Kick-off: payload quadcopter for rescue teams

Mountain and flood rescue teams need a battery-powered payload quadcopter that can search with a camera and drop medicine, rope or a radio. Today they carry two aircraft for this. We plan on 120 a year.

What it must do:
- Carry 2.5 kg of cargo beside the camera, and let it go on command.
- Hover for 45 minutes with the camera and no cargo.
- Weigh no more than 25 kg at take-off, cargo included.
- Take off from a clear square of 2 x 2 m.
- Travel with battery and camera fitted in a case of 800 x 800 x 700 mm inside.
- Be made ready by one person in gloves, with no tools, no loose parts and no plug to connect except the battery's.
- Survive a touchdown at 1.5 m/s at full take-off mass, with nothing left bent.
- Work in driving rain and dust: IP66.

What it must fit:
- The teams' chargers, which are for 44.4 V packs.
- Their lamps and loudspeakers, which clamp to two parallel 14 mm bars, 172 mm between centres.
- The day and night gimbal camera that they have chosen: 1.1 kg, four M3 threads on a 32 mm square, 12 V, CAN and Ethernet. The picture must not shake with the rotors.

Money: 9,000 euros to build, without the camera, and 20,000 euros for all tooling together.

We are a small aluminium machining and sheet-metal shop with bench assembly. We can't lay up or cut carbon sheet, and we have two assemblers, so a job that needs a third pair of hands won't get done.

Please come back with a layout, the loads behind it, and an open list of what is still weak.

---

**What hovering costs**

Endurance and the case pull against each other, so I start there. I budget 18.6 kg ready to fly with the camera, but my sum of the pieces comes to 20.2 kg before the harness. I size on the sum: 22.7 kg with cargo.

A 762 mm propeller at 2870 rpm lifts about 50 N for 1.6 N m. Four need 4 x 1.6 x 300 rad/s = 1.9 kW at the shafts, or about 2.2 kW from the battery. Twelve lithium polymer cells suit the chargers, and 42 Ah holds 44.4 x 42 = 1865 Wh. Forty-five minutes takes 1650 Wh, 88% of that. A 610 mm propeller would need about 762/610 times the power, 2.75 kW, and empty the pack in 41 minutes. So it is 762 mm, with the rotors 700 mm from the centre. Neighbouring discs are 228 mm apart, and the swept square is 990 + 762 = 1752 mm.

Direct-drive outrunners of 100 rpm/V save a gearbox. Hover takes 1.6 N m of the 2.7 they can hold. Full thrust, 125 N at 4550 rpm, takes 4.0 of their 4.5 N m peak. I buy stator, windings and magnet ring as a set, and turn the base, bell and shaft here. The lower 6901 bearing takes the thrust, between a shoulder and a circlip. The upper one floats on a wave spring, so heat can't jam the pair.

**Getting 1.75 m into an 800 mm case**

Arms that unplug would pack well, but each carries up to 47 A and a signal, and the brief allows no such plugs. So the arms fold, sideways, each towards its neighbour. With the pivot at the body's edge, 160 mm out, the same 135 degree swing leaves the folded pods 975 mm across. At 323 mm the outer part is only 377 mm long and its pod comes to rest on a stud on the next hinge. With the blades turned back along the arms, the aircraft is about 685 x 700 x 600 mm.

Full thrust bends the fold with 125 N x 0.377 m = 47 N m. A toggle latch on one side would have to hold about 1.1 kN across a 42 mm joint, and would leave the other side to gape. I use a threaded sleeve round the whole joint. It slides 74 mm along the tube, then screws up on a coarse 43 x 6 mm square thread and draws two metal faces together. It can't fall off, and it is fluted for gloves. Both hinge halves and the sleeve are machined 6061, anodised because they rub.

The pivot lies 22.5 mm beside the arm's axis, which leaves the middle free for the leads. These cross the fold in a braided sleeve. Folding draws out 35 mm, and a coil spring in the outer tube takes it back: 0.26 N/mm, so 8 N open and 17 N folded. Disc springs at the pivot give friction, an estimated 5 N at the pod, to keep a folded arm shut.

The inner arm is an octagonal 6063 extrusion, 37 mm across flats and 1.5 mm thick. Its flats stop it from rolling in its clamps. At the outer clamp it sees 125 x 0.578 = 72 N m, about 50 MPa. The outer arm is bought carbon tube, 35 x 32 mm, because mass out there slows the aircraft's response.

**One frame for thrust and landing**

Each arm sits in two split clamps, 56 mm apart, between two flat plates. Carbon plates would be lighter, but we can't cut them, and bought-in ones work against the cost aim. I take 2 mm 6061, laser cut and anodised, and accept the mass.

At touchdown 22.7 kg at 1.5 m/s brings 25.5 J. The legs are the spring: 18 x 14 mm carbon tube, splayed 19.5 degrees so that the skids can spread. I estimate 160 N m in each. Over a section modulus of 363 mm³ that is 440 MPa, and the tube is rated at 600. The same tube in 6061, which yields near 240 MPa, would stay bent. Each leg's milled socket hangs on three of the four bolts that close its arm's clamps, so the moment goes into both plates. These bolts pass the plastic lower shell through metal bushes, and the shell floats on O-rings.

**Battery, camera and cargo**

Two 14 mm tubes, 172 mm apart, run under the body as the attachment bars, and also carry the battery tray and the camera's plate. The pack balances the camera: 7.3 kg x 51 mm behind the centre against 1.1 kg x 312 mm ahead. It slides in from the rear, over a ramp, to a rubber-covered stop. A second stop bar, on two knobs, shuts it in. All three come off when the battery is changed and could get lost, so each hangs on a 140 mm cord from the tray. The cord's loop lies in a groove, where a knob can turn without winding it up.

The camera's plate stands on four hollow silicone balls of 2.6 N/mm. With 1.1 kg on them it bounces at 15 Hz, and about a ninth of the rotors' 48 Hz gets through. A rigid mount would pass all of it.

The cargo hangs on a 5 mm steel pin across an 8 mm fork. At full thrust it pulls 2.5 x 500 / 22.7 = 55 N, and I allow 65. The pin rubs on the load and in the fork, so drawing it takes some 40 N. A 9 mm crank asks 0.36 N m of a 2 N m servo. Its 13.8 mm stroke draws the pin 1.8 mm clear of the gap.

**Keeping the rain out**

The body is a lower shell and a canopy with a foam seal between them. Injection moulds for two covers this size could use up the tooling money, so both are vacuum formed in ABS. That asks for draft, 3 and 5 degrees, and generous corners. Rubber boots close the shell round the arms, and a grommet and poured silicone close each arm's root. Each speed controller sits in a milled pod under its motor, which is also its heat sink, behind a gasketed cover. The motors aren't sealed: the bell only overhangs the base, the bearings are rubber sealed, and water that gets in runs out at the rim. Dust gets in as well, so the set is ordered with its windings potted in epoxy; how much torque they then hold has to be measured.

Small shapes with hooks and ducts, such as lead guides, the release frame and the skid tees, are nylon powder prints and need no tool. Flat seals are laser cut.

The main plug latches, makes contact without a spark and is the isolator. From it, thick leads run to a distribution board between the plates, with a 60 A fuse for each arm. Four motors at 47 A make 188 A; the pack gives 42 Ah x 5 C = 210 A, behind a 200 A fuse. The plug bears 200 A at peak but only 110 A lasting, so full thrust is for bursts. A mistaken start could cut whoever is at the plug, so the flight controller keeps the motors locked until a safety button in the shell's rear wall has been held for a second. It locks them again whenever they are disarmed, to guard whoever pulls the plug after a flight.

**Building it and getting back in**

Motors, pods and arms are built on the bench, with the leads drawn through the fold and tied before the inner tube covers the tie. The lower clamp halves and the board go on the frame plate, and this into the shell. Then come rails, arms with the leg sockets under them, deck, skids, tray, camera, avionics, canopy, propellers and battery. To change an arm, the canopy and the flight controller's plate come off. The arm's plug is pulled up through a 100 mm opening, and its clamp screws are reached through holes in the deck. Whether two assemblers are enough for every step has to be tried on the first build.

**Check against the brief**

- Cargo 2.5 kg: met for lift. Four rotors lift 412 N at 44.4 V against 223 N of weight. The release is to be tested under load.
- Hover 45 minutes: to be tested. The sum gives 51 minutes to an empty pack. With full cargo I expect only about 38 minutes on the same 88%.
- 25 kg: met. 22.7 kg leaves 2.3 kg for the harness, whose heaviest part, some 6.5 m of 12 AWG lead, weighs about 0.3 kg.
- 2 x 2 m: met, 1752 mm square.
- Case: met, about 685 x 700 x 600 mm.
- No tools or extra plugs: met by layout; gloved handling is to be tested.
- No loose parts: the stop bar and its knobs are on cords, but the transport strap still needs one.
- Touchdown: to be drop-tested. The leg comes to 440 of 600 MPa, without the harness's mass.
- IP66: missed at the motors, which let dust in; the rest is to be tested. This stays open: the motors need a dust seal, or the teams must say whether potted ones will do. The battery hangs outside the shell and has to be ordered sealed.
- 44.4 V: met, 12 cells x 3.7 V.
- Camera fit: met, four M3 holes on a 32 mm square, with 12 V, CAN and Ethernet led to it.
- Bars: met for size, 14 mm at 172 mm. Room for the teams' clamps isn't shown: the bars lie 2 mm above the tray and mount plate, and only 28 mm of each is free all round. The clamps have to be measured, and the plates cut back if they need more.
- Camera shake: to be tested.
- Cost: not costed, neither the 9,000 euros to build nor the 20,000 for tooling. Aluminium plates, formed covers, printed nylon and bought motor sets serve it. The pieces, forming moulds, extrusion die and rubber moulds have to be priced.

Weak spots, all still open: the pieces add up to more than my mass budget. Nothing senses whether a sleeve has been screwed home, so that belongs on the pilot's checklist. A loose one can bring the aircraft down on people: each inner hinge needs a switch that closes only when the sleeve is home, and without all four the motors mustn't start. It can't tell a tight sleeve from one that just touches, so the pilot still tries each by hand. This need is missed so far: the sleeve stops 1 mm short of the inner hinge's face, and I have yet to find a sealed switch that fits there and a way for its lead into the arm and through the grommet at the root. The friction that holds a folded arm is small, so carrying the aircraft outside its case takes a strap that hooks on the studs. The strap and its cord aren't in the model yet. There is no stop button on the aircraft; stopping is by radio or by loss of the throttle signal. I have to ask the teams whether that is enough.

The model that follows doesn't have the sleeve switches yet. To do next:

1. Draw in the sleeve switches, and try them and the safety button; the design isn't released without them.
2. Run a potted motor hot, then in dust; this holds up release too.

design.py (build123d, millimetres) builds the pieces and their assembly, and ends with product, the parts list, where each made piece names the folder of its shop programs. Its other words: bodies: what moves as one, the first standing still; joins: how the copies of a body hold; joints: a tree, each at 0 in the pose drawn; stops: copies that meet at the end of a range; loops: pins that close a linkage; couples: gears, screws, belts and cables; springs: their two ends; cables: drawn only; order: each copy with the way it comes from, and how far; show: about six seconds of the product at work; along: threaded on before the wire is fixed; carries: the load of its use; yearly: how many are made in a year; spec: the ratings, loads, sizes and flows of such a product; drives: what moves each axis; tools: tool points with their payload; balances: it walks, flies, swims or balances. Part 1 of 4:

FILE: design.py
"""Folding payload quadcopter. The nose points to -y."""
import functools
import math

from build123d import *


# ---- Layout. Arm pieces lie along x, with y to the hinge side and z = 0 on the arm's axis.
ARM_Z = 490  # arm axes above the floor
ARM_ANGLES = (45, 135, 225, 315)
ARM_NAMES = ("rear right", "rear left", "front left", "front right")
SPIN = (1, -1, 1, -1)  # 1: anticlockwise from above
FOLD_R, ROTOR_R, PROP_R = 323, 700, 381
CLEAR = {3: 3.4, 4: 4.5, 5: 5.5}  # clearance holes
SINK_M4 = 9  # countersink
PITCH = {3: 0.5, 4: 0.7, 5: 0.8, 6: 0.75, 12: 1.5}
SIDES = (1, -1)
LEAD_IN, SLIT = 0.5, 1  # chamfer at the mouth of a seat; saw cut of a clamp

# ---- Centre frame
PLATE_T = 2
CLAMP_W, CLAMP_H, CLAMP_T, CLAMP_SPLIT, CLAMP_BOLT = 54, 22, 9, 0.2, 22.5
CLAMP_STATIONS, KEY_D, KEY_HOLE = (66, 122), 3, 3.1
CLAMP_EAR, CLAMP_FLARE = (18.4, 17), 0.3  # the step that sinks a bolt's head under the deck; a seat opens so much toward the split
DECK_SCREW, SEAT_SCREW, SEAT_LIP = 14, 12, (3, 2.5)  # from a clamp's middle; thickness and height of the arm's end stop
TUB, TUB_CORNER = ((115, 73), (72, 116), (64, 146)), 10  # a quarter of the lower shell's floor
TUB_X, TUB_Y, TUB_DIAGONAL = TUB[0][0], TUB[-1][1], sum(TUB[0]) / math.sqrt(2)
TUB_WALL, TUB_FLANGE, TUB_BASE = 1.9, 2.3, 2  # what the draw leaves of a 3 mm sheet
TUB_DRAFT, TUB_RIM, TUB_EDGE, TUB_LIP, TUB_THROAT = 3, 30, 5, 3.5, 2.2
# Legs and hangers are bolted to the frame plate metal to metal, through bushes. The shell only floats on these, pressed down by their
# O-rings: a floor 0.25 thicker or thinner leaves them squeezed by 11 to 26%.
FLOOR_RING, FLOOR_GAP = (7, 3.5), 2.85  # bore and cord; the height that it is squeezed to
BUSH_HOLE, FLOOR_BUSH = 7.5, (7.2, 4.3, FLOOR_GAP + TUB_BASE)
TUB_FLOOR = -CLAMP_H - PLATE_T - FLOOR_GAP - TUB_BASE
FRAME_INSET, DECK_INSET = 3.5, 4
BOOT_HOLE, BOOT_D, BOOT_T, BOOT_FLUTES = 44, 52, 11, 32
GLANDS, GLAND_HOLE = ((92, -16), (-92, -16), (0, -124), (92, 16), (-30, -124)), 12.2
SOCKET_AT, SOCKET_SIZE, SOCKET_BOLT, SOCKET_FLANGE = (0, -96), (30, 14), 23, (56, 26, 5)
SOCKET_POLE, SOCKET_TOP = 8, 14
SOCKET_GASKET, SOCKET_RECESS = (4, 4), 2.6  # foam, its width and free thickness; squeezed by 35%
SHROUD_END, CATCH_Z, CATCH, PLUG_END = -15, -9.5, 0.8, -37  # under the shell's floor; the plug's two levers hook over the catches
PDB_D, PDB_T, PDB_LIFT, PDB_PLUG_R, PDB_SIGNAL_R, PDB_OUTLET = 100, 2, 5, 24, 36, 28
PDB_HOLES = ((44, 0), (-44, 0), (0, 44))
PDB_INLETS = ((-10.5, -42), (10.5, -42))  # 10 between the palms of the two lugs
TERMINAL_D, TERMINAL_H, TERMINAL_HEX, TERMINAL_TAPPED, TERMINAL_SPIGOT = 10, 15, 7, 11, (5.2, 1.8)
LUG_PALM, LUG_TUBE, LUG_REACH, LOCK_WASHER = (11, 6.4, 2), (6.8, 4.8, 9), 20.5, (11.8, 6.1, 1.6)  # ring terminal 10 mm2, M6; DIN 127 B
XT60_PITCH, XT60_H, XT60_CUPS = 7.2, 24, 4  # a mated pair, and the solder cups over it
DECK_OPENING, CONTROLLER_PLATE, CONTROLLER_POST, CONTROLLER_LIFT = 100, (52, 128), (18, 57), 12  # the arm plugs are pulled through the opening
SIDE_WAY, END_WAY, WAY_D = (96, 42), (48, 122), 16  # cable ways through the deck
# fittings in the lower shell's wall: the way the wall faces, place along it, thread
FITTINGS = {"Vent": (180, 12, 12), "Modem aerial": (180, -26, 6), "Blade aerial": (0, -2, 6),
            "Stub aerial": (90, -46, 6), "Service socket": (90, 46, 12), "Safety button": (90, 0, 12)}
FITTING_SEAL, FITTING_LIFT, FITTING_GRIP = 1.5, 1.3, {6: 8, 12: 11}  # sealing washer, free and squeezed; threaded length

# ---- Canopy: a dome, and a wing over each rear arm. Outlines of the right half.
DOME = ((0, -183), (66, -160), (141, -86), (75, 157), (0, 161))
WING = ((124, -46), (124, 12), (141, 85), (72, 157))
CANOPY_CORNER, WAIST_R, CANOPY_EDGE, CANOPY_DRAFT, CANOPY_WALL = 12, 150, 5, 5, 2
CROWN_H, CROWN_Y, ARCH_R, BAND_W, FACET_ANGLE, WING_H = 44, -5, 580, 124, 14, 14
CREASE_R, CANOPY_SCREW = 10, (125, 86)
LATCH_X, LATCH_Z = 48, 9
SEAL_T, SEAL_W, SEAL_SQUEEZE = 4.5, 7, 1.5
CANOPY_Z = TUB_RIM + SEAL_T - SEAL_SQUEEZE
NOSE_SCREW = (22, -160)

# ---- Arms
OCT_AF, OCT_WALL, OCT_CORNER, OCT_FROM = 37, 1.5, 5, 60
TUBE_D, TUBE_WALL = 35, 1.5
PIN_Y, PIN_D, FOLD_ANGLE = 22.5, 6, 135
SOCKET_AF, SOCKET_FROM, SOCKET_TO, HINGE_BORE = 42, -64, -14, 30
RIVETS = (-51, -21)
ARM_DRAIN = (160, 3)  # place and size of the hole under an inner tube, outside its boot
YOKE_FROM, YOKE_TO, YOKE_BACK, YOKE_H, CHEEK_FROM, CHEEK_R = -4, 9, -22, 24.2, -16, 8.5
FORK_END, FORK_PLAY, LUG_H, LUG_R, LUG_HEEL, BUSH_D, BUSH_FLANGE = -11.5, 0.3, 14.5, 7, 8, 8, 1
FORK_H = LUG_H + BUSH_FLANGE
# The pin's nut presses the lug against the upper cheek with 1300 N, by four disc springs and a sleeve through the lower cheek:
# 2 N m of friction, 5 N at the pod, which keeps a folded arm shut against its leads' pull when the aircraft is tilted 22 degrees
THRUST_L, DISC, DISC_CONE, PIN_WASHER = 10, (12.5, 6.2, 0.7), 0.07, (12, 6.4, 1.6)  # the cone is 0.3 when free
YOKE_SLOT, SOCKET_SPOT, MARK_DEPTH = (2.5, 6.5, 5, 19), 14, 0.5  # x, y, width and length; the round recess between the rivets
CHEEK_FAN, CHEEK_FLUTE = (200, 225, 250), (8.5, 14.5, 2.5)  # flutes that fan out from the pin: their angles; from, to and width
# A dowel at each end of the outer tube stands the rotor upright. It lies in a slot with end play, so that only the shoulders locate the tube
DOWEL, DOWEL_SEAT, DOWEL_SLOT, END_PLAY, HINGE_DOWEL = (4, 6), 3.98, 4.1, 0.5, 19
LEAD_WAY, LEAD_BUSH_L, LEAD_GUIDE = 14, 12, (44, 1.5, 3)  # the guide's length, wall and flanges
# The leads cross the fold in a braided sleeve that is tied to the guide in the inner tube and to a slider in the outer one. A spring behind
# the slider keeps them taut round the lug, with 8 N when the arm is open and 17 N when the fold has drawn out 35 mm
BRAID_D, TAKE_UP = 10, 35
LEAD_SPRING_D, LEAD_SPRING_WIRE, LEAD_SPRING_COILS, LEAD_SPRING_FREE, LEAD_SPRING_L = 25, 1.5, 13, 110, 80  # 0.26 N/mm
SLIDER_L, SLIDER_PLAY, SPRING_SPIGOT = 16, 0.3, (LEAD_SPRING_D - 2 * LEAD_SPRING_WIRE - 0.6, 3)
COLLET_BORE, COLLET_D, COLLET_L, COLLET_LIP, COLLET_SLIT, TIE_AT = BRAID_D + 0.2, 12.6, 12, (14, 1.2), 2, 8.3
CHEEK_TOP = PIN_Y + CHEEK_R
SOCKET_PLAY = 0.5  # the extrusion holds 0.3 either way, which leaves a glue line of 0.1 to 0.4
BOND_GAP, TROUGH_D, PIN_PLAY = 0.1, TUBE_D + 0.2, 0.02
SPLIT_Y, TONGUE_TO, COLLAR_TO, COLLAR_D, TUBE_FROM = 7, 36, 48, 39.8, 12
STOW_X, STOW_Z, STOW_NECK = 3, -10, 4  # stud that stops the neighbour's folded pod and takes a transport strap
SHELL_FROM, SHELL_TO = YOKE_TO, TONGUE_TO  # the sleeve draws the halves together on these two faces
LOCK_D, LOCK_ROOT, LOCK_PITCH, LOCK_GROOVE, LOCK_RELIEF = 43, 40, 6, 3.15, 6  # square thread, left hand
LOCK_START = YOKE_TO + LOCK_RELIEF / 2
CONE_L, CONE_DROP = 2.4, 1.4
SLEEVE_D, SLEEVE_L, SLEEVE_GRIP, SLEEVE_TAIL, SLEEVE_FLUTES, FLUTE_R, FLUTE_DEPTH = 49, 46, 33, 43, 30, 5, 0.6
SLEEVE_BORE, SLEEVE_MAJOR, SLEEVE_RELIEF_D, SLEEVE_RELIEF, SLEEVE_NECK = 40.3, 43.4, 43.6, (27, 33.5), 35.4
SLEEVE_PARKED, SLEEVE_TRAVEL = 110, 100
SLEEVE_START = (LOCK_START + LOCK_PITCH / 2 - SLEEVE_PARKED) % LOCK_PITCH - LOCK_PITCH
SLEEVE_CONE = COLLAR_TO - CONE_L - SLEEVE_PARKED + SLEEVE_TRAVEL
RING_CORD, RING_GROOVE_D, RING_GROOVE = 1.5, 37.5, (42, 44)  # O-ring
STOP_RING = (42, TUBE_D - 0.6, 6)

# ---- Motor pod, about the rotor's axis
POD_D, POD_H, POD_WALL, POD_FLOOR, NECK_W, NECK_FROM, NECK_ROUND, FLARE_R = 90, 22, 2.5, 4, 40, -97, -62, 48
TUBE_END, CAP_TO, CAP_D, CAP_SPLIT, CAP_RIB, CAP_SET = -48.5, -46, 39, 0.4, (7, 21.5), -73
POD_EDGE, CREST_HOLE = 1.2, 4.6  # the cap's crest screw passes through the tube's wall
POD_DOWEL, DRAIN_W = -57.5, 3
TUBE_DRAIN = (-51.5, 4)  # place and size of the hole under the outer tube's open slot, which lets rain out of the tube
EAR_X, EAR_Y, EAR_R, EAR_H, CAP_EAR_H = (-86, -76), 23.5, 4.5, 8, 6
CAP_MARKS, CAP_MARK_Y, CAP_MARK_Z, CAP_MARK_D, CAP_BLEND = (-85, -62), 9, 18, 8, 2.6
LEAD_HOLE, LEAD_Z, POD_LEADS = 12, -11, {"plus": (2.5, -10), "minus": (-2.5, -10), "signal": (0, -13.5)}
COVER_PCD, COVER_BOSS, COVER_TAPPED, COVER_H, COVER_WALL = 81, 4.5, 11, 7, 2
GASKET_T, COVER_STOP, COVER_VENT = 2, (5, 1.3), (32, 3)  # collars stop the cover with the foam squeezed by 35%; place and hole of the vent
ESC_INSET, ESC_T, ESC_PCD, ESC_ANGLES = 1.5, 1.6, 61, (55, 125, 235, 305)
PAD_T, ESC_SPACER = 1.25, (6, 3.2, 1)  # the spacers set the heat pad's squeeze
PHASE_R, PHASE_ANGLES, PHASE_HOLE = 30.5, (-19, 0, 19), 4
ESC_INLETS, ESC_SIGNAL, SOLDER_RELIEF = ((-29, 6), (-29, -6)), -21.8, (6, 1)

# ---- Motor: 81 x 20 outrunner, inside
MOTOR_D, MOTOR_H, MOTOR_PCD = 88, 38, 42
BASE_D, BASE_T, BASE_STEP, SPIGOT, SPIGOT_SEAT = 86, 3, (54, 6), (29.96, 2), (30, 2.2)
TOWER_D, TOWER_H, TOWER_SHOULDER = 36, 31, 40
BEARING_D, BEARING_W, SHAFT_D, BEARING_LOW, BEARING_WAIST = 24, 6, 12, 4, 21  # 6901
# The lower bearing locates the rotor and takes its thrust. Its N7 seat grows by 0.016 at 70 C, so it is pressed in with retaining compound
# and lies between a shoulder and a circlip. The upper one slides in its seat, in a greased O-ring that keeps it from creeping round and fretting,
# on a wave spring that preloads both with 40 N.
# The spring is drawn as the ring that its waves fill, 0.1 into the faces that it presses
BEARING_SEAT, FLOATING_SEAT, PRELOAD_SPRING, PRELOAD_GAP = BEARING_D - 0.02, BEARING_D + 0.01, (23.6, 20.8), 1.5
CIRCLIP_T, CIRCLIP_GROOVE, CREEP_GROOVE = 1.2, (25.2, 1.3), (26.6, 2)  # diameter and width: for DIN 472 24 x 1.2, and for an O-ring 24 x 1.5
STATOR_D, STATOR_H, STATOR_Z, STATOR_YOKE, SLOTS, POLES, COIL_OVER = 81, 20, 9, 58, 36, 42, 3
RING_ID, RING_Z, AIR_GAP = 85, (4.5, 35), 0.4
BELL_UNDER, BELL_BOSS, BELL_RIM, BELL_NOSE = 32, 40, 81, 15.5
SHAFT_HEAD, HUB_SEAT, SHAFT_GROUND, BELL_BORE = (15.96, 3), (16, 3.3), SHAFT_D + 0.005, SHAFT_D - 0.03

# ---- Propeller
HUB_T, HUB_W, HUB_BOLT, LOBE_R, HUB_END, PEDESTAL_L = 5, 14, 11, 5.5, 22, 58
# At 125 N (4550 rpm) a blade of 62 g pulls 2.5 kN: 75 MPa at the bore of its solid carbon eye, which bears over 400.
PIVOT_R, PIVOT_D, ROOT_D, ROOT_T, ROOT_BUSH, ROOT_PAD = 40, 6, 20, 8, 8, 72
PIVOT_SEAT, PIVOT_SOCKET = PIVOT_D - 0.02, PIVOT_D + 0.03  # pressed into the hub, sliding in the bar
WASHER_D, WASHER_T, WAVE_GAP = 15, 1.5, 0.7  # the washers overlap the root and keep it on its bush
BAR_T, BAR_L, BAR_EDGE, BAR_SCREW, PIVOT_SINK = 5.5, 94, 0.8, 24, 4
BAR_PAD, BAR_PAD_T = (20.5, 52.5), 2.5  # the wide ends that cover the blades' roots
HUB_H = HUB_T + 2 * WASHER_T + ROOT_T + WAVE_GAP
BLADE_Z, BLADE_SWING = HUB_T + WASHER_T + ROOT_T / 2, 108
# radius, leading edge, trailing edge, thickness, camber (4% of the chord, blade angle (229 mm pitch)
# A rotor hovers at 2870 rpm on 1.6 N m, and lifts 103 N at 44.4 V and 125 N on a full battery.
BLADE = ((47, 7, -7, 4, 0, 0), (56, 12, -12, 4.2, 0.2, 1), (70, 15, -16, 4.2, 0.8, 10), (85, 17.5, -23, 4.2, 1.5, 16),
         (100, 19, -30, 4.2, 2, 18), (120, 21, -34, 4.2, 2.3, 17), (150, 21.5, -34, 4.1, 2.3, 13.5), (200, 21, -31.5, 3.9, 2.1, 10.5),
         (250, 18.5, -27, 3.4, 1.8, 8.5), (300, 14.5, -21.5, 2.8, 1.5, 7), (345, 10.5, -15.5, 2.2, 1.1, 6),
         (374, 7.5, -12, 1.8, 0.8, 5.5), (PROP_R, 5, -9, 1.6, 0.6, 5.5))
BLADE_LAND = 1  # trailing edge

# ---- Landing gear
SKID_X, SKID_L, GEAR_D, GEAR_WALL, FOAM_D, FOAM_FROM = 240, 500, 18, 1, 35, 83
SKID_Z = FOAM_D / 2
# The carbon legs are the spring of a landing: 22.7 kg at 1.5 m/s, with the skids free to spread, bends each with 160 N m, 440 MPa.
LEG_Y, LEG_ANGLE, LEG_WALL = 63, 19.5, 2
LEG_DROP = ARM_Z + TUB_FLOOR - SKID_Z
LEG_TOP_X = SKID_X - LEG_DROP * math.tan(math.radians(LEG_ANGLE))
LEG_SPAN = LEG_DROP / math.cos(math.radians(LEG_ANGLE))
LEG_SEAT, LEG_END, LEG_CROSS = 8, 10, 34  # from the ends of the span
FOOT_T, FOOT_EDGE, SHOE_W, SHOE_L, SHOE_ROUND, SHOE_R, SHOE_BORE = 12, 8, 23, 50, 24, 7, GEAR_D + 0.2  # leg socket
TEE_D, TEE_L, TEE_H, TEE_BOLT, TEE_SLIT = 25, 34, 40, (13, 14), 1.2
TEE_CROSS, TEE_BOSS, CROSS_WASHER = 30, 11, (9, 4.3, 0.8)  # the bolt through the leg
SLIP = 0.2  # a slit collar's bore over its stock tube
AERIAL_DOWN, COLLAR_OD, COLLAR_T, AERIAL_OFF, PINCH_OFF, PINCH_END = 160, 24, 8, 20, 17, 21

# ---- Payload rails, tray and mount
RAIL_X, RAIL_D, RAIL_WALL, RAIL_FROM, RAIL_TO = 86, 14, 1.5, -320, 180
HANGER_H, TRAY_T = 140, 2.5  # the battery passes 11 under the leg sockets
TRAY_Z = ARM_Z + TUB_FLOOR - HANGER_H
SADDLE_W, SADDLE_T, SADDLE_H, SADDLE_BOLT, RAIL_RISE = 33, 8, 18.5, 11.5, 9
RAIL_Z = TRAY_Z + RAIL_RISE
SADDLES_Y = (151, -154, -291)
HANGER_SPAN = 18  # between its two top screws
TRAY_W, TRAY_FROM, TRAY_TO, KNOB_Y, STOP_Y, STOP_D = 176, -112, 191, 188, 168, 10
MOUNT = ((83, -140), (83, -149), (103, -149), (103, -296), (83, -296), (83, -316), (70, -316), (70, -329), (36, -329))
TONGUE_Y, TONGUE_R, EYE_D = -345, 24, 24
LADDER = (96.5, -223, 7, 15, 17.5, 7)  # x, middle y, slot size, pitch, count
TRAY_POSTS, CATCH_Y, TRAY_POST = ((75, -245), (75, -308)), -254, (8, 4, 30)  # five screws, and the posts that they hold
# The camera's plate stands on four hollow balls of 2.6 N/mm, whose middle lies over its centre of mass. Each bears 2.8 N, and the camera
# bounces at 15 Hz, a third of the rotors' 48 Hz in hover
DAMPERS, DAMPER_D, DAMPER_H, DAMPER_NECK, DAMPER_HEAD, DAMPER_WALL = ((58, -271), (11, -351)), 17, 15, 8, (11, 2), 1.2
GIMBAL_Y, GIMBAL_BOLT, GIMBAL_BASE, BALL_D, BALL_DROP, HEAD_W = -312, 16, (56, 28), 140, 116, 92
GIMBAL_SWAY, DAMPER_TRAY_Z = 4, TRAY_Z - TRAY_T - TRAY_POST[2]
GIMBAL_Z = DAMPER_TRAY_Z + DAMPER_H
ADAPTER, ADAPTER_Y, ADAPTER_SCREW = (96, 24, 14), -190, (20, -185)  # the gimbal's interface box; its height
BATTERY, BATTERY_PAD, STRAPS_Y, STRAP_W, STRAP_T = (128, 220, 113), 4, (-36, 70), 25, 1.2
STOP_SLEEVE = (14, STOP_D - 0.5, 140)  # rubber between the stop bar and the battery
# Cords keep the rear stop bar and its knobs on the tray: the groove's root and width, the loop that turns in it, and the eye under the tray
CORD_D, CORD_GROOVE, CORD_LOOP, CORD_EYE = 1.2, (8, 2), (11, 8, 1.6), (12, 4.3, 1)
BAR_GROOVE, KNOB_GROOVE = 5, 3  # the groove's middle, from the bar's end and from the rail
BATTERY_Y = STOP_Y - STOP_SLEEVE[0] / 2 - BATTERY[1] / 2
STOPS_Y = (STOP_Y, STOP_Y - STOP_SLEEVE[0] - BATTERY[1] - 1)  # behind and ahead of the battery
# the battery's guide: (x, y) along a cheek's inner face, (y, z) along the ramp
BAY_CHEEK, BAY_RAMP = ((65.5, 107), (65.5, 146), (72, 160.5)), ((134, BATTERY_PAD), (140, BATTERY_PAD), (160.5, 0.8))
BAY_H, BAY_WALL, BAY_SCREW, BAY_BOSS = 36, 3, (72.5, 127), (9, 12)

# ---- Cargo release under the tray
LATCH_D, LATCH_DROP, FORK_GAP, GUIDE, GUIDE_PLAY, LATCH_TIP = 5, 50.3, 8, (-20, 10), 0.5, 8
CRANK, CRANK_SWING, SPOOL_D, SPOOL_T, SPOOL_GROOVE = 9, 50, 11, 2, 5.65  # a stroke of 13.8 draws the pin 1.8 clear of the gap
CRANK_X = GUIDE[0] - SPOOL_T - SPOOL_GROOVE / 2
SERVO_AT = (CRANK_X - CRANK * math.sin(math.radians(CRANK_SWING)), 8, -27.7)
SERVO_SCREWS = ((14.65, 5), (-34.85, -5), (-34.85, 5))  # the pin's guide covers the fourth hole
RELEASE_BOLTS = ((-62, -10), (-24, -10), (18, -10), (18, 12))

# ---- Satellite puck
MAST_R, MAST_D, MAST_BORE, MAST_L, MAST_FOOT, MAST_CLAMP_L, MAST_BOLT = 207, 10, 8, 75, 23, 16, 25  # a four-pin GH plug passes the bore
MAST_WAY, PUCK, PUCK_H, PUCK_ARCH, PUCK_NECK, PUCK_SET = 10, 46, 15, 80, 16, -8.5

# ---- Avionics on the deck: place, size
MODULES = {"Flight controller": ((0, 0), (48, 72, 16)), "Radio": ((0, -106), (70, 50, 16)),
           "Modem": ((0, 106), (60, 42, 14)), "Power module": ((-88, 0), (36, 50, 15)), "Bus hub": ((88, 0), (36, 50, 13))}
TAPE_T = 2

UP = (Align.CENTER, Align.CENTER, Align.MIN)
DOWN = (Align.CENTER, Align.CENTER, Align.MAX)
Z_TO_X, Z_TO_Y = Rot(0, 90, 0), Rot(-90, 0, 0)
FLIP = Rot(180, 0, 0)


# ======================================================================== sketches and patterns

def polar(r, angle):
    return r * math.cos(math.radians(angle)), r * math.sin(math.radians(angle))


def turned_by(point, angle):
    return tuple(Vector(*point).rotate(Axis.Z, angle))[:2]


def both_sides(points):
    return [(s * x, y) for x, y in points for s in SIDES if x or s > 0]


def four_ways(x, y):
    return [(sx * x, sy * y) for sx in SIDES for sy in SIDES]


def on_circle(d, angles=ARM_ANGLES):
    return [polar(d / 2, a) for a in angles]


def mirrored_outline(half):
    return [*half, *[(-x, y) for x, y in reversed(half) if x]]


def corner(sketch, point):
    return sketch.vertices().sort_by_distance((*point, 0))[0]


def at_clamps(offset, stations=CLAMP_STATIONS):
    """A pair of places at each root clamp, arm by arm."""
    return [turned_by((r, s * offset), a) for a in ARM_ANGLES for r in stations for s in SIDES]


SEAT_BOLTS, CLAMP_BOLTS = (at_clamps(CLAMP_BOLT, [r]) for r in CLAMP_STATIONS)
# Of an arm's four clamp bolts, one goes on into a rail hanger and three into a leg socket. These lead the leg's moment into the arm's two
# clamps, and so into frame plate and deck together: 3 kN at most in a bolt or bush.
(HANGER_X, HANGER_Y), FOOT_TOE = CLAMP_BOLTS[:2]
FOOT_BOLTS = [(x - LEG_TOP_X, y - LEG_Y) for x, y in (FOOT_TOE, *SEAT_BOLTS[:2])]
HANGER_SCREWS = four_ways(HANGER_X - HANGER_SPAN, HANGER_Y)
SOCKET_SCREWS = [(SOCKET_AT[0] + s * SOCKET_BOLT, SOCKET_AT[1]) for s in SIDES]
PHASE_HOLES = on_circle(2 * PHASE_R, PHASE_ANGLES)
EAR_HOLES = [(x, s * EAR_Y) for x in EAR_X for s in SIDES]
CAP_SPOTS = [(x, s * CAP_MARK_Y) for x in CAP_MARKS for s in SIDES]


def octagon(across, radius=0):
    with BuildSketch() as shape:
        RegularPolygon(across / 2, 8, major_radius=False, rotation=22.5)
        if radius:
            fillet(shape.vertices(), radius)
    return shape.sketch


def revolved(profile):
    """A solid about z from (radius, z) points."""
    with BuildPart() as body:
        with BuildSketch(Plane.XZ):
            Polygon(*profile, align=None)
        revolve(axis=Axis.Z)
    return body.part


def ring(outer, bore, height):
    with BuildPart() as body:
        with BuildSketch():
            Circle(outer / 2)
            Circle(bore / 2, mode=Mode.SUBTRACT)
        extrude(amount=height)
    return body.part


def shallow_seat(d, depth):
    """The room of a centring seat with its lead-in, from z = 0 down."""
    return revolved([(0, -depth), (d / 2, -depth), (d / 2, -LEAD_IN), (d / 2 + LEAD_IN, 0), (0, 0)])


def lock_groove(inner, outer, start, turns):
    """The lock thread's groove about z, turn by turn."""
    path = Edge.make_helix(LOCK_PITCH, LOCK_PITCH, (inner + outer) / 2, lefthand=True)
    corners = [(r, 0, s * LOCK_GROOVE / 2) for r, s in ((inner, -1), (outer, -1), (outer, 1), (inner, 1))]
    turn = Solid.sweep(Face(Wire.make_polygon(corners)), path, is_frenet=True)
    return [Pos(0, 0, start + k * LOCK_PITCH) * turn for k in range(turns)]


# ======================================================================== canopy and lower shell

def canopy_plan(half, inset=0.0):
    points = mirrored_outline(half)
    with BuildSketch() as plan:
        Polygon(*points, align=None)
        waist = both_sides(WING[1:2]) if half is WING else []
        fillet([corner(plan, p) for p in points if p not in waist], CANOPY_CORNER)
        if waist:
            fillet([corner(plan, p) for p in waist], WAIST_R)
        if inset:
            offset(amount=-inset)
    return plan.sketch


def rim_plan(inset=0.0):
    with BuildSketch() as plan:
        add(canopy_plan(DOME, inset))
        add(canopy_plan(WING, inset))
    return plan.sketch


@functools.cache
def canopy_body(wall=0.0, below=0.0):
    """The canopy as a solid, wall inside its skin, carried on below the rim."""
    draft, facet = math.radians(CANOPY_DRAFT), math.radians(FACET_ANGLE)
    inset, floor = wall / math.cos(draft) - below * math.tan(draft), Plane.XY.offset(-below)
    band, top, reach = BAND_W / 2 - wall * math.tan(facet / 2), CROWN_H - wall, 160
    with BuildPart() as dome:
        with BuildSketch(floor):
            add(canopy_plan(DOME, inset))
        extrude(amount=CROWN_H + below + 2, taper=CANOPY_DRAFT)
        with BuildSketch(Plane.XZ.offset(-CROWN_Y)) as roof:
            Polygon(*mirrored_outline([(reach, -60), (reach, top - (reach - band) * math.tan(facet)), (band, top)]), align=None)
            fillet(roof.vertices().group_by(Axis.Y)[-1], CREASE_R - wall)
        arch = Axis((0, CROWN_Y, CROWN_H - ARCH_R), (1, 0, 0))
        revolve(roof.sketch.rotate(arch, -25), axis=arch, revolution_arc=50, mode=Mode.INTERSECT)
        skirt = dome.faces().filter_by(lambda f: abs(f.normal_at().Z) < 0.3).edges()
        crown = dome.faces().filter_by(lambda f: f.normal_at().Z > 0.7).edges()
        fillet([e for e in crown if e in skirt], CANOPY_EDGE - wall)
    with BuildPart() as body:
        with BuildSketch(floor):
            add(canopy_plan(WING, inset))
        extrude(amount=WING_H - wall + below, taper=CANOPY_DRAFT)
        fillet(body.faces().sort_by(Axis.Z)[-1].edges(), CANOPY_EDGE - wall)
        add(dome.part)
    return body.part


def latch_plane(side):
    """On the outside of the canopy's nose, z pointing out."""
    (x0, y0), (x1, y1) = DOME[:2]
    along = Vector(side * (x1 - x0), y1 - y0).normalized()
    out, draft = Vector(along.Y * side, -abs(along.X)), math.radians(CANOPY_DRAFT)
    at = Vector(side * LATCH_X, y0 + (y1 - y0) * LATCH_X / x1, LATCH_Z) - out * LATCH_Z * math.tan(draft)
    return Plane(at, x_dir=along, z_dir=out * math.cos(draft) + Vector(0, 0, math.sin(draft)))


def make_canopy():
    with BuildPart() as canopy:
        add(canopy_body())
        add(canopy_body(CANOPY_WALL, 1), mode=Mode.SUBTRACT)
        with Locations(*[(x, y, WING_H) for x, y in both_sides([CANOPY_SCREW])]):
            Hole(CLEAR[3] / 2, 4)
        with Locations(*[latch_plane(s).location for s in SIDES]):
            Hole(CLEAR[4] / 2, 4)
    return canopy.part


def tub_plan(inset=0.0):
    with BuildSketch() as plan:
        Polygon(*mirrored_outline([*[(x, -y) for x, y in reversed(TUB)], *TUB]), align=None)
        fillet(plan.vertices(), TUB_CORNER)
        if inset:
            offset(amount=-inset)
    return plan.sketch


@functools.cache
def tub_body(wall=0.0, flange=1.0):
    """The lower shell as a solid, wall inside its skin, under a slab that is flange thick."""
    floor, lip = (TUB_FLOOR + TUB_BASE, TUB_RIM) if wall else (TUB_FLOOR, TUB_RIM - TUB_FLANGE)
    draft = math.radians(TUB_DRAFT)
    with BuildPart() as body:
        with BuildSketch(Plane.XY.offset(lip)):
            add(tub_plan(wall / math.cos(draft) - (lip - TUB_FLOOR) * math.tan(draft)))
        extrude(amount=floor - lip, taper=TUB_DRAFT)
        fillet(body.faces().sort_by(Axis.Z)[0].edges(), TUB_EDGE - wall)
        with Locations((0, -10, lip)):
            Box(310, 376, flange, align=UP)
        under = body.faces().filter_by(Axis.Z).sort_by(Axis.Z)[1]
        fillet(under.inner_wires()[0].edges(), TUB_LIP if wall else TUB_THROAT)
    return body.part


def wall_plane(facing, along=0):
    """On the outside of the lower shell's wall, level with the arms, z pointing out."""
    reach = {0: TUB_X, 90: TUB_Y}.get(facing % 180, TUB_DIAGONAL) - TUB_FLOOR * math.tan(math.radians(TUB_DRAFT))
    return Rot(0, 0, facing) * Pos(reach, along, 0) * Rot(0, 90 + TUB_DRAFT, 0)


BUSHED = CLAMP_BOLTS + SEAT_BOLTS + HANGER_SCREWS + SOCKET_SCREWS
FLANGE_HOLES = both_sides([CANOPY_SCREW, NOSE_SCREW])


def floor_openings(bolt, gland):
    with BuildSketch() as openings:
        with Locations(*BUSHED):
            Circle(bolt / 2)
        with Locations(*GLANDS):
            Circle(gland / 2)
        with Locations(SOCKET_AT):
            RectangleRounded(SOCKET_SIZE[0] + 1, SOCKET_SIZE[1] + 1, 3.5)
    return openings.sketch


def make_lower_shell():
    with BuildPart() as shell:
        add(tub_body(0, TUB_FLANGE))
        add(tub_body(TUB_WALL), mode=Mode.SUBTRACT)
        extrude(rim_plan(), amount=60, both=True, mode=Mode.INTERSECT)
        with BuildSketch(Plane.XY.offset(TUB_FLOOR - 1)):
            add(floor_openings(BUSH_HOLE, GLAND_HOLE))
        extrude(amount=TUB_BASE + 2, mode=Mode.SUBTRACT)
        with Locations(*[(x, y, TUB_RIM) for x, y in FLANGE_HOLES]):
            Hole(CLEAR[3] / 2, 3)
        with Locations(*[Rot(0, 0, a) * Pos(TUB_DIAGONAL, 0, 0) * Z_TO_X for a in ARM_ANGLES]):
            Cylinder(BOOT_HOLE / 2, 16, mode=Mode.SUBTRACT)
        for facing, along, thread in FITTINGS.values():
            with Locations(wall_plane(facing, along)):
                Hole(thread / 2 + 0.1, 4)
    return shell.part


def make_canopy_seal():
    with BuildPart() as seal:
        with BuildSketch():
            add(rim_plan())
            add(rim_plan(SEAL_W), mode=Mode.SUBTRACT)
        extrude(amount=SEAL_T)
    return seal.part


def make_nose_block():  # takes the canopy's two thumb screws
    lift = CANOPY_Z - TUB_RIM
    with BuildPart() as block:
        with BuildSketch(Plane.XY.offset(-lift)):
            add(canopy_plan(DOME, SEAL_W + 0.5))
        extrude(amount=lift + 2)
        with BuildSketch(Plane.XY.offset(2)):
            add(canopy_plan(DOME, CANOPY_WALL + 0.25))
        extrude(amount=LATCH_Z + 2, taper=CANOPY_DRAFT)
        with Locations((0, -167, 0)):
            Box(2 * LATCH_X + 12, 32, 40, mode=Mode.INTERSECT)
        with Locations((0, -151, 6)):
            Box(2 * LATCH_X - 20, 80, 10, align=UP, mode=Mode.SUBTRACT)
        with Locations(*[(x, y, 6) for x, y in both_sides([NOSE_SCREW])]):
            Hole(1.15)
        with Locations(*[latch_plane(s).location for s in SIDES]):
            Hole(2.5, 11)
    return block.part


# ======================================================================== centre frame

def make_frame_plate():
    with BuildPart() as plate:
        with BuildSketch():
            add(tub_plan(FRAME_INSET))
            add(floor_openings(CLEAR[4], 26), mode=Mode.SUBTRACT)
            with Locations(*PDB_HOLES, *at_clamps(SEAT_SCREW)):
                Circle(CLEAR[3] / 2, mode=Mode.SUBTRACT)
            with Locations((0, 96)):
                RectangleRounded(64, 56, 10, mode=Mode.SUBTRACT)
            Circle(26, mode=Mode.SUBTRACT)
        extrude(amount=PLATE_T)
    return plate.part


def make_floor_bush():
    return ring(*FLOOR_BUSH)


def make_socket_gasket():
    with BuildPart() as gasket:
        extrude(gasket_plan(), amount=SOCKET_GASKET[1])
    return gasket.part


def gasket_plan(play=0.0):
    width = SOCKET_GASKET[0] + play
    with BuildSketch() as plan:
        RectangleRounded(SOCKET_SIZE[0] + 2 * width, SOCKET_SIZE[1] + 2 * width, 3.5 + width)
        RectangleRounded(*SOCKET_SIZE, 3.5, mode=Mode.SUBTRACT)
    return plan.sketch


def make_deck():
    with BuildPart() as deck:
        with BuildSketch():
            add(tub_plan(DECK_INSET))
            Circle(DECK_OPENING / 2, mode=Mode.SUBTRACT)
            with Locations(*at_clamps(DECK_SCREW)):
                Circle(CLEAR[4] / 2, mode=Mode.SUBTRACT)
            with Locations(*at_clamps(CLAMP_BOLT), *on_circle(2 * CLAMP_STATIONS[0])):  # a key frees one arm through these
                Circle(CLEAR[4] / 2, mode=Mode.SUBTRACT)
            with Locations(*four_ways(*CONTROLLER_POST)):
                Circle(CLEAR[3] / 2, mode=Mode.SUBTRACT)
            with Locations(*on_circle(sum(CLAMP_STATIONS))):
                Circle(19, mode=Mode.SUBTRACT)
            with Locations(*four_ways(*SIDE_WAY), *four_ways(*END_WAY)):
                Circle(WAY_D / 2, mode=Mode.SUBTRACT)
        extrude(amount=PLATE_T)
    return deck.part


def make_controller_plate():  # comes off with the flight controller, to reach the arm plugs
    with BuildPart() as plate:
        with BuildSketch():
            RectangleRounded(*CONTROLLER_PLATE, 8)
            with Locations(*four_ways(*CONTROLLER_POST)):
                Circle(CLEAR[3] / 2, mode=Mode.SUBTRACT)
            with Locations(*[(0, s * (CONTROLLER_POST[1] - 7)) for s in SIDES]):
                RectangleRounded(22, 16, 4, mode=Mode.SUBTRACT)
        extrude(amount=PLATE_T)
    return plate.part


def clamp_section(seat=OCT_AF):
    """Half of a root clamp, across the arm."""
    with BuildSketch() as section:
        with Locations((0, CLAMP_SPLIT)):
            Rectangle(CLAMP_W, CLAMP_H - CLAMP_SPLIT, align=(Align.CENTER, Align.MIN))
        add(octagon(seat, OCT_CORNER), mode=Mode.SUBTRACT)
        Polygon(*mirrored_outline([(seat / 2 + CLAMP_FLARE, 0), (seat / 2, 4)]), align=None, mode=Mode.SUBTRACT)
    return section.sketch


def clamp_pair(offset):
    return [(0, s * offset, CLAMP_H) for s in SIDES]


def make_root_clamp():  # the upper half
    with BuildPart() as clamp:
        extrude(Plane.YZ * clamp_section(), amount=CLAMP_T / 2, both=True)
        with Locations(*[(0, s * (CLAMP_EAR[0] + CLAMP_W / 2), CLAMP_EAR[1]) for s in SIDES]):
            Box(2 * CLAMP_T, CLAMP_W, CLAMP_H, align=UP, mode=Mode.SUBTRACT)
        with Locations(*clamp_pair(CLAMP_BOLT)):
            Hole(CLEAR[4] / 2)
        with Locations(*clamp_pair(DECK_SCREW)):
            Hole(2)
        with Locations((0, 0, CLAMP_H)):
            Hole(KEY_D / 2)  # for the set screw that keys the tube
    return clamp.part


def make_root_saddle():  # the outer lower half, screwed to the frame plate
    with BuildPart() as half:
        extrude(Plane.YZ * clamp_section(), amount=CLAMP_T / 2, both=True)
        with Locations(*clamp_pair(CLAMP_BOLT)):
            Hole(CLEAR[4] / 2)
        with Locations(*clamp_pair(SEAT_SCREW)):
            Hole(1.5)
    return half.part


SEAT_END = OCT_FROM - CLAMP_STATIONS[0]


def make_root_seat():  # the inner lower half; its lip stops the arm with the key hole under the key screw
    with BuildPart() as half:
        extrude(Plane.YZ.offset(SEAT_END) * clamp_section(), amount=CLAMP_T / 2 - SEAT_END)
        extrude(Plane.YZ.offset(SEAT_END) * clamp_section(OCT_AF - 2 * SEAT_LIP[1]), amount=-SEAT_LIP[0])
        with Locations(*clamp_pair(CLAMP_BOLT)):
            Hole(CLEAR[4] / 2)
        with Locations(*clamp_pair(SEAT_SCREW)):
            Hole(1.5)
    return half.part


def make_boot():  # seals the arm in the shell's wall
    draft = math.tan(math.radians(TUB_DRAFT))
    with BuildPart() as boot:
        with Locations((0, 0, -2)):
            Cylinder(BOOT_D / 2, BOOT_T + 2, align=UP)
        fillet(boot.edges().sort_by(Axis.Z)[-1], 2)
        with PolarLocations(BOOT_D / 2 + 1.4, BOOT_FLUTES):
            Cylinder(2, 2 * BOOT_T, mode=Mode.SUBTRACT)
        split(bisect_by=Plane((0, 0, 0), z_dir=(draft, 0, 1)))
        Cylinder(BOOT_HOLE / 2 + 0.3, 9)
        extrude(octagon(OCT_AF - 2, OCT_CORNER), amount=20, both=True, mode=Mode.SUBTRACT)
    return boot.part


ARM_LEADS = {"plus": (XT60_PITCH / 2, 0, 4), "minus": (-XT60_PITCH / 2, 0, 4), "signal": (0, -6, 3)}  # y, z, diameter
PUCK_LEAD = (-10.5, 0, 3)  # in the rear right arm only
# A whole grommet, threaded on before the leads get their plugs, shuts each arm beyond the key screw's hole and is the dam for a poured seal
GROMMET_AT, GROMMET_T, GROMMET_OVER, GROMMET_GRIP, ROOT_SEAL_T = 74, 6, 0.8, 0.5, 5
MAST_LEADS = [*ARM_LEADS.values(), PUCK_LEAD]


def arm_bung(leads, over, grip, thickness):
    """Fills the inner tube round its leads, over larger than the bore, with holes that are grip smaller than the leads."""
    with BuildPart() as disc:
        with BuildSketch():
            add(octagon(OCT_AF - 2 * OCT_WALL + over, OCT_CORNER - OCT_WALL + over / 2))
            for y, z, d in leads:
                with Locations((-z, y)):
                    Circle((d - grip) / 2, mode=Mode.SUBTRACT)
        extrude(amount=thickness)
    return disc.part


def make_root_grommet():
    return arm_bung(ARM_LEADS.values(), GROMMET_OVER, GROMMET_GRIP, GROMMET_T)


def make_mast_grommet():
    return arm_bung(MAST_LEADS, GROMMET_OVER, GROMMET_GRIP, GROMMET_T)


def make_root_seal():
    return arm_bung(ARM_LEADS.values(), 0, 0, ROOT_SEAL_T)


def make_mast_seal():
    return arm_bung(MAST_LEADS, 0, 0, ROOT_SEAL_T)


def make_power_board():
    with BuildPart() as board:
        with BuildSketch():
            Circle(PDB_D / 2)
            with Locations(*PDB_HOLES):
                Circle(1.6, mode=Mode.SUBTRACT)
            with Locations(*PDB_INLETS):
                Circle(2.65, mode=Mode.SUBTRACT)
            with Locations(*[turned_by((PDB_PLUG_R, s * XT60_PITCH / 2), a) for a in ARM_ANGLES for s in SIDES]):  # XT60 pins
                Circle(2.25, mode=Mode.SUBTRACT)
        extrude(amount=PDB_T)
    return board.part


# ======================================================================== arms

OCT_L = FOLD_R + SOCKET_TO - OCT_FROM
RIVET_HOLE = 4.1
RIVET_PLACES = [*[(face, x) for face in (0, 90, 180) for x in RIVETS], (270, RIVETS[0])]  # on top, on the stud's side, underneath and on the pin's side


def make_inner_tube():
    with BuildPart() as tube:
        with BuildSketch(Plane.YZ):
            add(octagon(OCT_AF, OCT_CORNER))
            add(octagon(OCT_AF - 2 * OCT_WALL, OCT_CORNER - OCT_WALL), mode=Mode.SUBTRACT)
        extrude(amount=OCT_L)
        with Locations(*[Rot(a, 0, 0) * Pos(FOLD_R + x - OCT_FROM, 0, OCT_AF / 2) for a, x in RIVET_PLACES]):
            Hole(RIVET_HOLE / 2, 4)
        with Locations((CLAMP_STATIONS[0] - OCT_FROM, 0, OCT_AF / 2)):
            Hole(KEY_HOLE / 2, 4)
        with Locations(Pos(ARM_DRAIN[0] - OCT_FROM, 0, -OCT_AF / 2) * FLIP):
            Hole(ARM_DRAIN[1] / 2, 4)
    return tube.part


def make_mast_tube():  # the rear right inner tube, with a way for the puck's lead
    with BuildPart() as tube:
        add(make_inner_tube())
        with Locations((MAST_R - OCT_FROM, 0, OCT_AF / 2)):
            Hole(MAST_WAY / 2, 4)
    return tube.part


def make_inner_hinge():
    """Socket, fork and threaded tongue. x = 0 at the pin."""
    relief, top = YOKE_TO + LOCK_RELIEF, CHEEK_TOP
    with BuildPart() as tongue:
        add(revolved([(0, YOKE_TO), (COLLAR_D / 2, YOKE_TO), (COLLAR_D / 2, relief), (LOCK_D / 2, relief),
                      (LOCK_D / 2, TONGUE_TO - 1), (LOCK_D / 2 - 1, TONGUE_TO), (0, TONGUE_TO)]))
        for turn in lock_groove(LOCK_ROOT / 2, LOCK_D / 2 + 1, LOCK_START, 5):
            add(turn, mode=Mode.SUBTRACT)
    with BuildPart() as hinge:
        with BuildSketch(Plane.YZ.offset(SOCKET_FROM)):
            add(octagon(SOCKET_AF, 2))
        extrude(amount=CHEEK_FROM - SOCKET_FROM)
        with BuildSketch() as yoke:
            Polygon((CHEEK_FROM, YOKE_BACK), (YOKE_TO, YOKE_BACK), (YOKE_TO, top), (CHEEK_FROM, top), align=None)
            fillet(corner(yoke, (YOKE_TO, top)), CHEEK_R)
            fillet(corner(yoke, (CHEEK_FROM, top)), 4)
        extrude(amount=YOKE_H, both=True)
        with BuildSketch(Plane.XY.offset(SOCKET_AF / 2), Plane.XY.offset(-YOKE_H - 1)) as step:
            Polygon((CHEEK_FROM - 1, YOKE_BACK - 1), (YOKE_FROM, YOKE_BACK - 1), (YOKE_FROM, 2), (CHEEK_FROM - 1, 15), align=None)
            fillet(step.vertices().sort_by_distance((YOKE_FROM, 2, 0))[0], 6)
        extrude(amount=YOKE_H + 1 - SOCKET_AF / 2, mode=Mode.SUBTRACT)
        add(Z_TO_X * tongue.part)
        with BuildSketch(Plane.YZ.offset(SOCKET_FROM)):
            add(octagon(OCT_AF + SOCKET_PLAY, OCT_CORNER + SOCKET_PLAY / 2))
        extrude(amount=SOCKET_TO - SOCKET_FROM, mode=Mode.SUBTRACT)
        chamfer(hinge.faces().sort_by(Axis.X)[0].inner_wires()[0].edges(), LEAD_IN)
        with Locations(Z_TO_X):
            Cylinder(HINGE_BORE / 2, 100, mode=Mode.SUBTRACT)
        with BuildSketch(Plane.YZ.offset(YOKE_TO)):  # the outer tube lies in this trough
            with Locations((15, 0)):
                SlotCenterToCenter(30, TROUGH_D)
            with Locations((SPLIT_Y + 20, 0)):
                Rectangle(40, 60)
        extrude(amount=40, mode=Mode.SUBTRACT)
        with BuildSketch(Plane.XZ.offset(-SPLIT_Y)):
            with Locations((FORK_END + 20, -FORK_PLAY / 2)):
                RectangleRounded(40, 2 * FORK_H + FORK_PLAY, 3.2)
        extrude(amount=-30, mode=Mode.SUBTRACT)
        with Locations((0, PIN_Y + 10, -FORK_PLAY / 2)):  # room for the folded lug
            Box(60, 20, 2 * FORK_H + FORK_PLAY, mode=Mode.SUBTRACT)
        with Locations((0, PIN_Y, YOKE_H)):
            CounterSinkHole(PIN_D / 2, PIN_D / 2 + LEAD_IN, counter_sink_angle=90)
        with Locations(Pos(0, PIN_Y, -YOKE_H) * FLIP):  # the thrust sleeve slides here
            CounterSinkHole(BUSH_D / 2, BUSH_D / 2 + LEAD_IN, YOKE_H, 90)
        with Locations(*[Rot(a, 0, 0) * Pos(x, 0, SOCKET_AF / 2) for a, x in RIVET_PLACES]):
            Hole(RIVET_HOLE / 2, 4)
        with Locations((sum(RIVETS) / 2, 0, SOCKET_AF / 2)):
            Hole(SOCKET_SPOT / 2, MARK_DEPTH)
        with BuildSketch(Plane.XY.offset(YOKE_H)):
            with Locations(YOKE_SLOT[:2]):
                RectangleRounded(*YOKE_SLOT[2:], 2)
            near, far, width = CHEEK_FLUTE
            with Locations(*[Pos(0, PIN_Y) * Rot(0, 0, a) * Pos((near + far) / 2, 0) for a in CHEEK_FAN]):
                SlotCenterToCenter(far - near, width)
        extrude(amount=-MARK_DEPTH, mode=Mode.SUBTRACT)
        with Locations(Pos(STOW_X, YOKE_BACK, STOW_Z) * Rot(90, 0, 0)):
            Hole(2.5, -YOKE_BACK - 6)
    return hinge.part

def make_outer_hinge():
    """Collar and shell that are bonded on the outer tube, and the lug, which clears the fork by 5 degrees when folded."""
    face, nose = SHELL_FROM, 175 - FOLD_ANGLE
    tip, root, back = (face, PIN_Y + face * math.tan(math.radians(nose))), polar(LUG_R, nose), polar(LUG_R, 218)
    with BuildPart() as hinge:
        add(Z_TO_X * revolved([(0, face), (COLLAR_D / 2, face), (COLLAR_D / 2, COLLAR_TO - CONE_L),
                               (COLLAR_D / 2 - CONE_DROP, COLLAR_TO), (0, COLLAR_TO)]))
        with Locations((SHELL_TO, SPLIT_Y, 0)):
            Box(40, 40, 50, align=(Align.MAX, Align.MAX, Align.CENTER), mode=Mode.SUBTRACT)
        with BuildSketch() as lug:
            with Locations((0, PIN_Y)):
                Circle(LUG_R)
            Polygon((0, PIN_Y), (back[0], PIN_Y + back[1]), (3, SPLIT_Y), (face, SPLIT_Y), tip, align=None)
            fillet(corner(lug, (root[0], PIN_Y + root[1])), 5.2)
            fillet(corner(lug, (3, SPLIT_Y)), LUG_HEEL)  # the leads bend round it when the arm is folded
        extrude(amount=LUG_H, both=True)
        with Locations(Pos(COLLAR_TO, 0, 0) * Z_TO_X):
            CounterSinkHole((TUBE_D + BOND_GAP) / 2, (TUBE_D + BOND_GAP) / 2 + 0.3, COLLAR_TO - TUBE_FROM, 90)
        with Locations((0, PIN_Y, LUG_H)):
            CounterSinkHole(BUSH_D / 2, BUSH_D / 2 + LEAD_IN, counter_sink_angle=90)
        with Locations(Pos(HINGE_DOWEL, COLLAR_D / 2, 0) * Z_TO_Y):
            Hole(DOWEL_SEAT / 2, DOWEL[1])
    return hinge.part


def collet():
    """Four fingers along z, which a cable tie draws onto the leads' sleeve."""
    with BuildPart() as fingers:
        add(ring(COLLET_D, COLLET_BORE, COLLET_L))
        add(Pos(0, 0, COLLET_L - COLLET_LIP[1]) * ring(COLLET_LIP[0], COLLET_BORE, COLLET_LIP[1]))
        with Locations((0, 0, 1)), PolarLocations(0, 2, angular_range=180):
            Box(2 * COLLET_D, COLLET_SLIT, COLLET_L, align=UP, mode=Mode.SUBTRACT)
    return fingers.part


def make_lead_guide():  # in the inner tube's end: anchors the leads, and keeps them off the rivets' tails and the hinge's edges
    length, wall, flange = LEAD_GUIDE
    with BuildPart() as guide:
        Cylinder(LEAD_WAY / 2 + wall, length, align=DOWN)
        with BuildSketch(Plane.XY, Plane.XY.offset(flange - length)):
            add(octagon(OCT_AF - 2 * OCT_WALL - 0.5, OCT_CORNER - OCT_WALL))
        extrude(amount=-flange)
        chamfer(guide.edges().group_by(Axis.Z)[0], 1)
        Cone(COLLET_BORE / 2, LEAD_WAY / 2, length, align=DOWN, mode=Mode.SUBTRACT)
        fillet(guide.faces().sort_by(Axis.Z)[-1].inner_wires()[0].edges(), flange)
        add(Pos(0, 0, -length) * FLIP * collet())
    return guide.part


def make_lead_bush():  # in the outer tube's mouth: seats the spring and keeps the leads off the carbon, its bore flush with the lug's heel
    with BuildPart() as bush:
        for d, length in ((TUBE_D - 2 * TUBE_WALL - 0.3, LEAD_BUSH_L), (SPRING_SPIGOT[0], LEAD_BUSH_L + SPRING_SPIGOT[1])):
            add(Z_TO_X * ring(d, LEAD_WAY, length))
        fillet(bush.faces().sort_by(Axis.X)[-1].inner_wires()[0].edges(), 2.5)
        with Locations(Pos(HINGE_DOWEL - TUBE_FROM, COLLAR_D / 2, 0) * Z_TO_Y):
            Hole(DOWEL[0] / 2 + 0.4, DOWEL[1] + 0.5)
    return bush.part


def make_lead_spring():  # drawn as the tube that its coils fill
    return ring(LEAD_SPRING_D, LEAD_SPRING_D - 2 * LEAD_SPRING_WIRE, LEAD_SPRING_L)


def make_lead_slider():  # z = 0 at the spring's seat
    rim, (_, wall, flange) = TUBE_D / 2 - TUBE_WALL - SLIDER_PLAY, LEAD_GUIDE
    with BuildPart() as slider:
        with Locations((0, 0, 0), (0, 0, SLIDER_L - flange)):
            Cylinder(rim, flange, align=UP)
        chamfer(slider.edges().filter_by(GeomType.CIRCLE), LEAD_IN)
        Cylinder(LEAD_WAY / 2 + wall, SLIDER_L, align=UP)
        Cylinder(SPRING_SPIGOT[0] / 2, SPRING_SPIGOT[1], align=DOWN)
        with Locations((0, 0, SLIDER_L)):
            Cone(LEAD_WAY / 2, COLLET_BORE / 2, SLIDER_L + SPRING_SPIGOT[1], align=DOWN, mode=Mode.SUBTRACT)
            add(collet())
    return slider.part


def sleeve_profile():
    """(radius, z) from the mouth: the bore, then the outside."""
    bore, cone_end = SLEEVE_BORE / 2, SLEEVE_CONE + (COLLAR_D - SLEEVE_NECK) / 2 * CONE_L / CONE_DROP
    cone_start = SLEEVE_CONE - (SLEEVE_BORE - COLLAR_D) / 2 * CONE_L / CONE_DROP
    inside = [(bore + 1, 0), (bore, 1), (bore, cone_start), (SLEEVE_NECK / 2, cone_end), (SLEEVE_NECK / 2, SLEEVE_L)]
    outside = [(SLEEVE_D / 2 - 0.7, 0), (SLEEVE_D / 2, 0.7), (SLEEVE_D / 2, SLEEVE_GRIP), (SLEEVE_TAIL / 2, SLEEVE_L - 4), (SLEEVE_TAIL / 2, SLEEVE_L)]
    return inside, outside


def make_lock_sleeve():
    inside, outside = sleeve_profile()
    with BuildPart() as sleeve:
        add(revolved(inside + outside[::-1]))
        for d, (low, high) in ((SLEEVE_RELIEF_D, SLEEVE_RELIEF), (RING_GROOVE_D, RING_GROOVE)):
            with Locations((0, 0, low)):
                Cylinder(d / 2, high - low, align=UP, mode=Mode.SUBTRACT)
        for turn in lock_groove(SLEEVE_BORE / 2 - 1, SLEEVE_MAJOR / 2, SLEEVE_START, 6):
            add(turn, mode=Mode.SUBTRACT)
        with PolarLocations(SLEEVE_D / 2 - FLUTE_DEPTH + FLUTE_R, SLEEVE_FLUTES, 180 / SLEEVE_FLUTES):
            Cylinder(FLUTE_R, SLEEVE_L, align=UP, mode=Mode.SUBTRACT)
    return sleeve.part


def make_stop_ring():
    return ring(*STOP_RING)


OUTER_L = ROTOR_R + TUBE_END - FOLD_R - TUBE_FROM


def make_outer_tube():  # its slots and hole are cut in one jig; the pod's slot is open, for the pod to slide on
    rotor = OUTER_L - TUBE_END
    with BuildPart() as tube:
        with BuildSketch(Plane.YZ):
            Circle(TUBE_D / 2)
            Circle(TUBE_D / 2 - TUBE_WALL, mode=Mode.SUBTRACT)
        extrude(amount=OUTER_L)
        with BuildSketch(Plane.XZ):
            with Locations((HINGE_DOWEL - TUBE_FROM, 0)):
                SlotCenterToCenter(2 * END_PLAY, DOWEL_SLOT)
        extrude(amount=-TUBE_D, mode=Mode.SUBTRACT)
        with BuildSketch():
            with Locations((OUTER_L, 0)):
                SlotCenterToCenter(2 * (TUBE_END - POD_DOWEL + END_PLAY), DOWEL_SLOT)
                RegularPolygon(DOWEL_SLOT / 2 + LEAD_IN, 4)
        extrude(amount=-TUBE_D, mode=Mode.SUBTRACT)
        with Locations((rotor + CAP_SET, 0, TUBE_D / 2)):
            Hole(CREST_HOLE / 2, 4)
    return tube.part


# ======================================================================== motor pod

def ear_plan():
    with BuildSketch() as ears:
        with Locations(*EAR_HOLES):
            Circle(EAR_R)
        with Locations((sum(EAR_X) / 2, 0)):
            Rectangle(EAR_X[1] - EAR_X[0] + 2 * EAR_R, 2 * EAR_Y)
            Rectangle(EAR_X[1] - EAR_X[0], 2 * (EAR_Y + EAR_R))
    return ears.sketch


def neck_plan(width, end):
    """The neck with its ears, with the inside corners that a 6 mm cutter leaves."""
    with BuildSketch() as plan:
        with Locations(((NECK_FROM + end) / 2, 0)):
            Rectangle(end - NECK_FROM, width)
        add(ear_plan())
        fillet([corner(plan, (x, s * width / 2)) for x in (EAR_X[0] - EAR_R, EAR_X[1] + EAR_R) for s in SIDES], 3.2)
    return plan.sketch


def pod_room(inset=0.0):
    reach = POD_D / 2 - POD_WALL - inset
    with BuildSketch() as room:
        Circle(reach)
        with Locations(*on_circle(COVER_PCD)):
            Circle(COVER_BOSS + inset, mode=Mode.SUBTRACT)
        fillet([v for v in room.vertices() if abs(v.Y) > 1 and math.hypot(v.X, v.Y) > reach - 0.01], 3.2 - inset)
    return room.sketch


def make_pod():
    with BuildPart() as pod:
        with BuildSketch() as plan:
            Circle(POD_D / 2)
            Rectangle(-NECK_FROM, NECK_W, align=(Align.MAX, Align.CENTER))
            fillet([corner(plan, (-POD_D / 2, s * NECK_W / 2)) for s in SIDES], FLARE_R)
            add(neck_plan(NECK_W, NECK_ROUND - 2))
        extrude(amount=-POD_H)
        chamfer(pod.faces().sort_by(Axis.Z)[-1].edges(), POD_EDGE)
        with BuildSketch(Plane.YZ.offset(NECK_FROM)) as under:
            with Locations((0, -EAR_H)):
                Rectangle(70, 30, align=(Align.CENTER, Align.MAX))
            Circle(NECK_W / 2, mode=Mode.SUBTRACT)
            fillet([corner(under, (s * NECK_W / 2, -EAR_H)) for s in SIDES], 5.2)
        extrude(amount=NECK_ROUND - NECK_FROM, mode=Mode.SUBTRACT)
        with Locations(Pos(TUBE_END, 0, 0) * Z_TO_X):
            Cylinder(TUBE_D / 2, 60, align=DOWN, mode=Mode.SUBTRACT)
        with BuildSketch(Plane.XY.offset(-POD_FLOOR)):
            add(pod_room())
        extrude(amount=-POD_H, mode=Mode.SUBTRACT)
        with Locations(Pos(TUBE_END, 0, LEAD_Z) * Z_TO_X):
            Cylinder(LEAD_HOLE / 2, 12, align=UP, mode=Mode.SUBTRACT)
        add(shallow_seat(*SPIGOT_SEAT), mode=Mode.SUBTRACT)
        Box(DRAIN_W, POD_D, SPIGOT_SEAT[1], align=(Align.CENTER, Align.MIN, Align.MAX), mode=Mode.SUBTRACT)  # drains the seat under the bearings
        with Locations(Pos(POD_DOWEL, 0, -POD_H) * FLIP):
            CounterSinkHole(DOWEL_SEAT / 2, DOWEL[0] / 2 + 0.3, DOWEL[1], 90)
        with Locations(Pos(TUBE_DRAIN[0], 0, -POD_H) * FLIP):
            Hole(TUBE_DRAIN[1] / 2, POD_H - TUBE_D / 2 + 1)
        with Locations(*PHASE_HOLES):
            Hole(PHASE_HOLE / 2)
        with Locations(*[(x, y, -POD_FLOOR) for x, y in ESC_INLETS]):  # keeps the supply's solder joints off the metal
            Cylinder(SOLDER_RELIEF[0] / 2, SOLDER_RELIEF[1], align=UP, mode=Mode.SUBTRACT)
        with Locations(*on_circle(ESC_PCD, ESC_ANGLES), *EAR_HOLES):
            Hole(1.5, EAR_H + 0.5)
        with Locations(*[Pos(x, y, -POD_FLOOR) * FLIP for x, y in on_circle(MOTOR_PCD)]):
            CounterSinkHole(CLEAR[4] / 2, SINK_M4 / 2, POD_FLOOR + 1, 90)
        with Locations(*[Pos(x, y, -POD_H) * FLIP for x, y in on_circle(COVER_PCD)]):
            Hole(1.5, COVER_TAPPED)
    return pod.part


def cap_section():
    """Shell, rib and ears, across the arm."""
    rib, top, shell = CAP_RIB[0] / 2, CAP_RIB[1], CAP_D / 2
    with BuildSketch() as section:
        Circle(shell)
        Polygon(*mirrored_outline([(rib + 5, top - 5), (rib, top)]), align=None)
        Rectangle(2 * (EAR_Y + EAR_R + 2), 2 * CAP_EAR_H)
        fillet([v for v in section.vertices() if v.Y > 1 and abs(math.hypot(v.X, v.Y) - shell) < 0.01], CAP_BLEND)
    return section.sketch
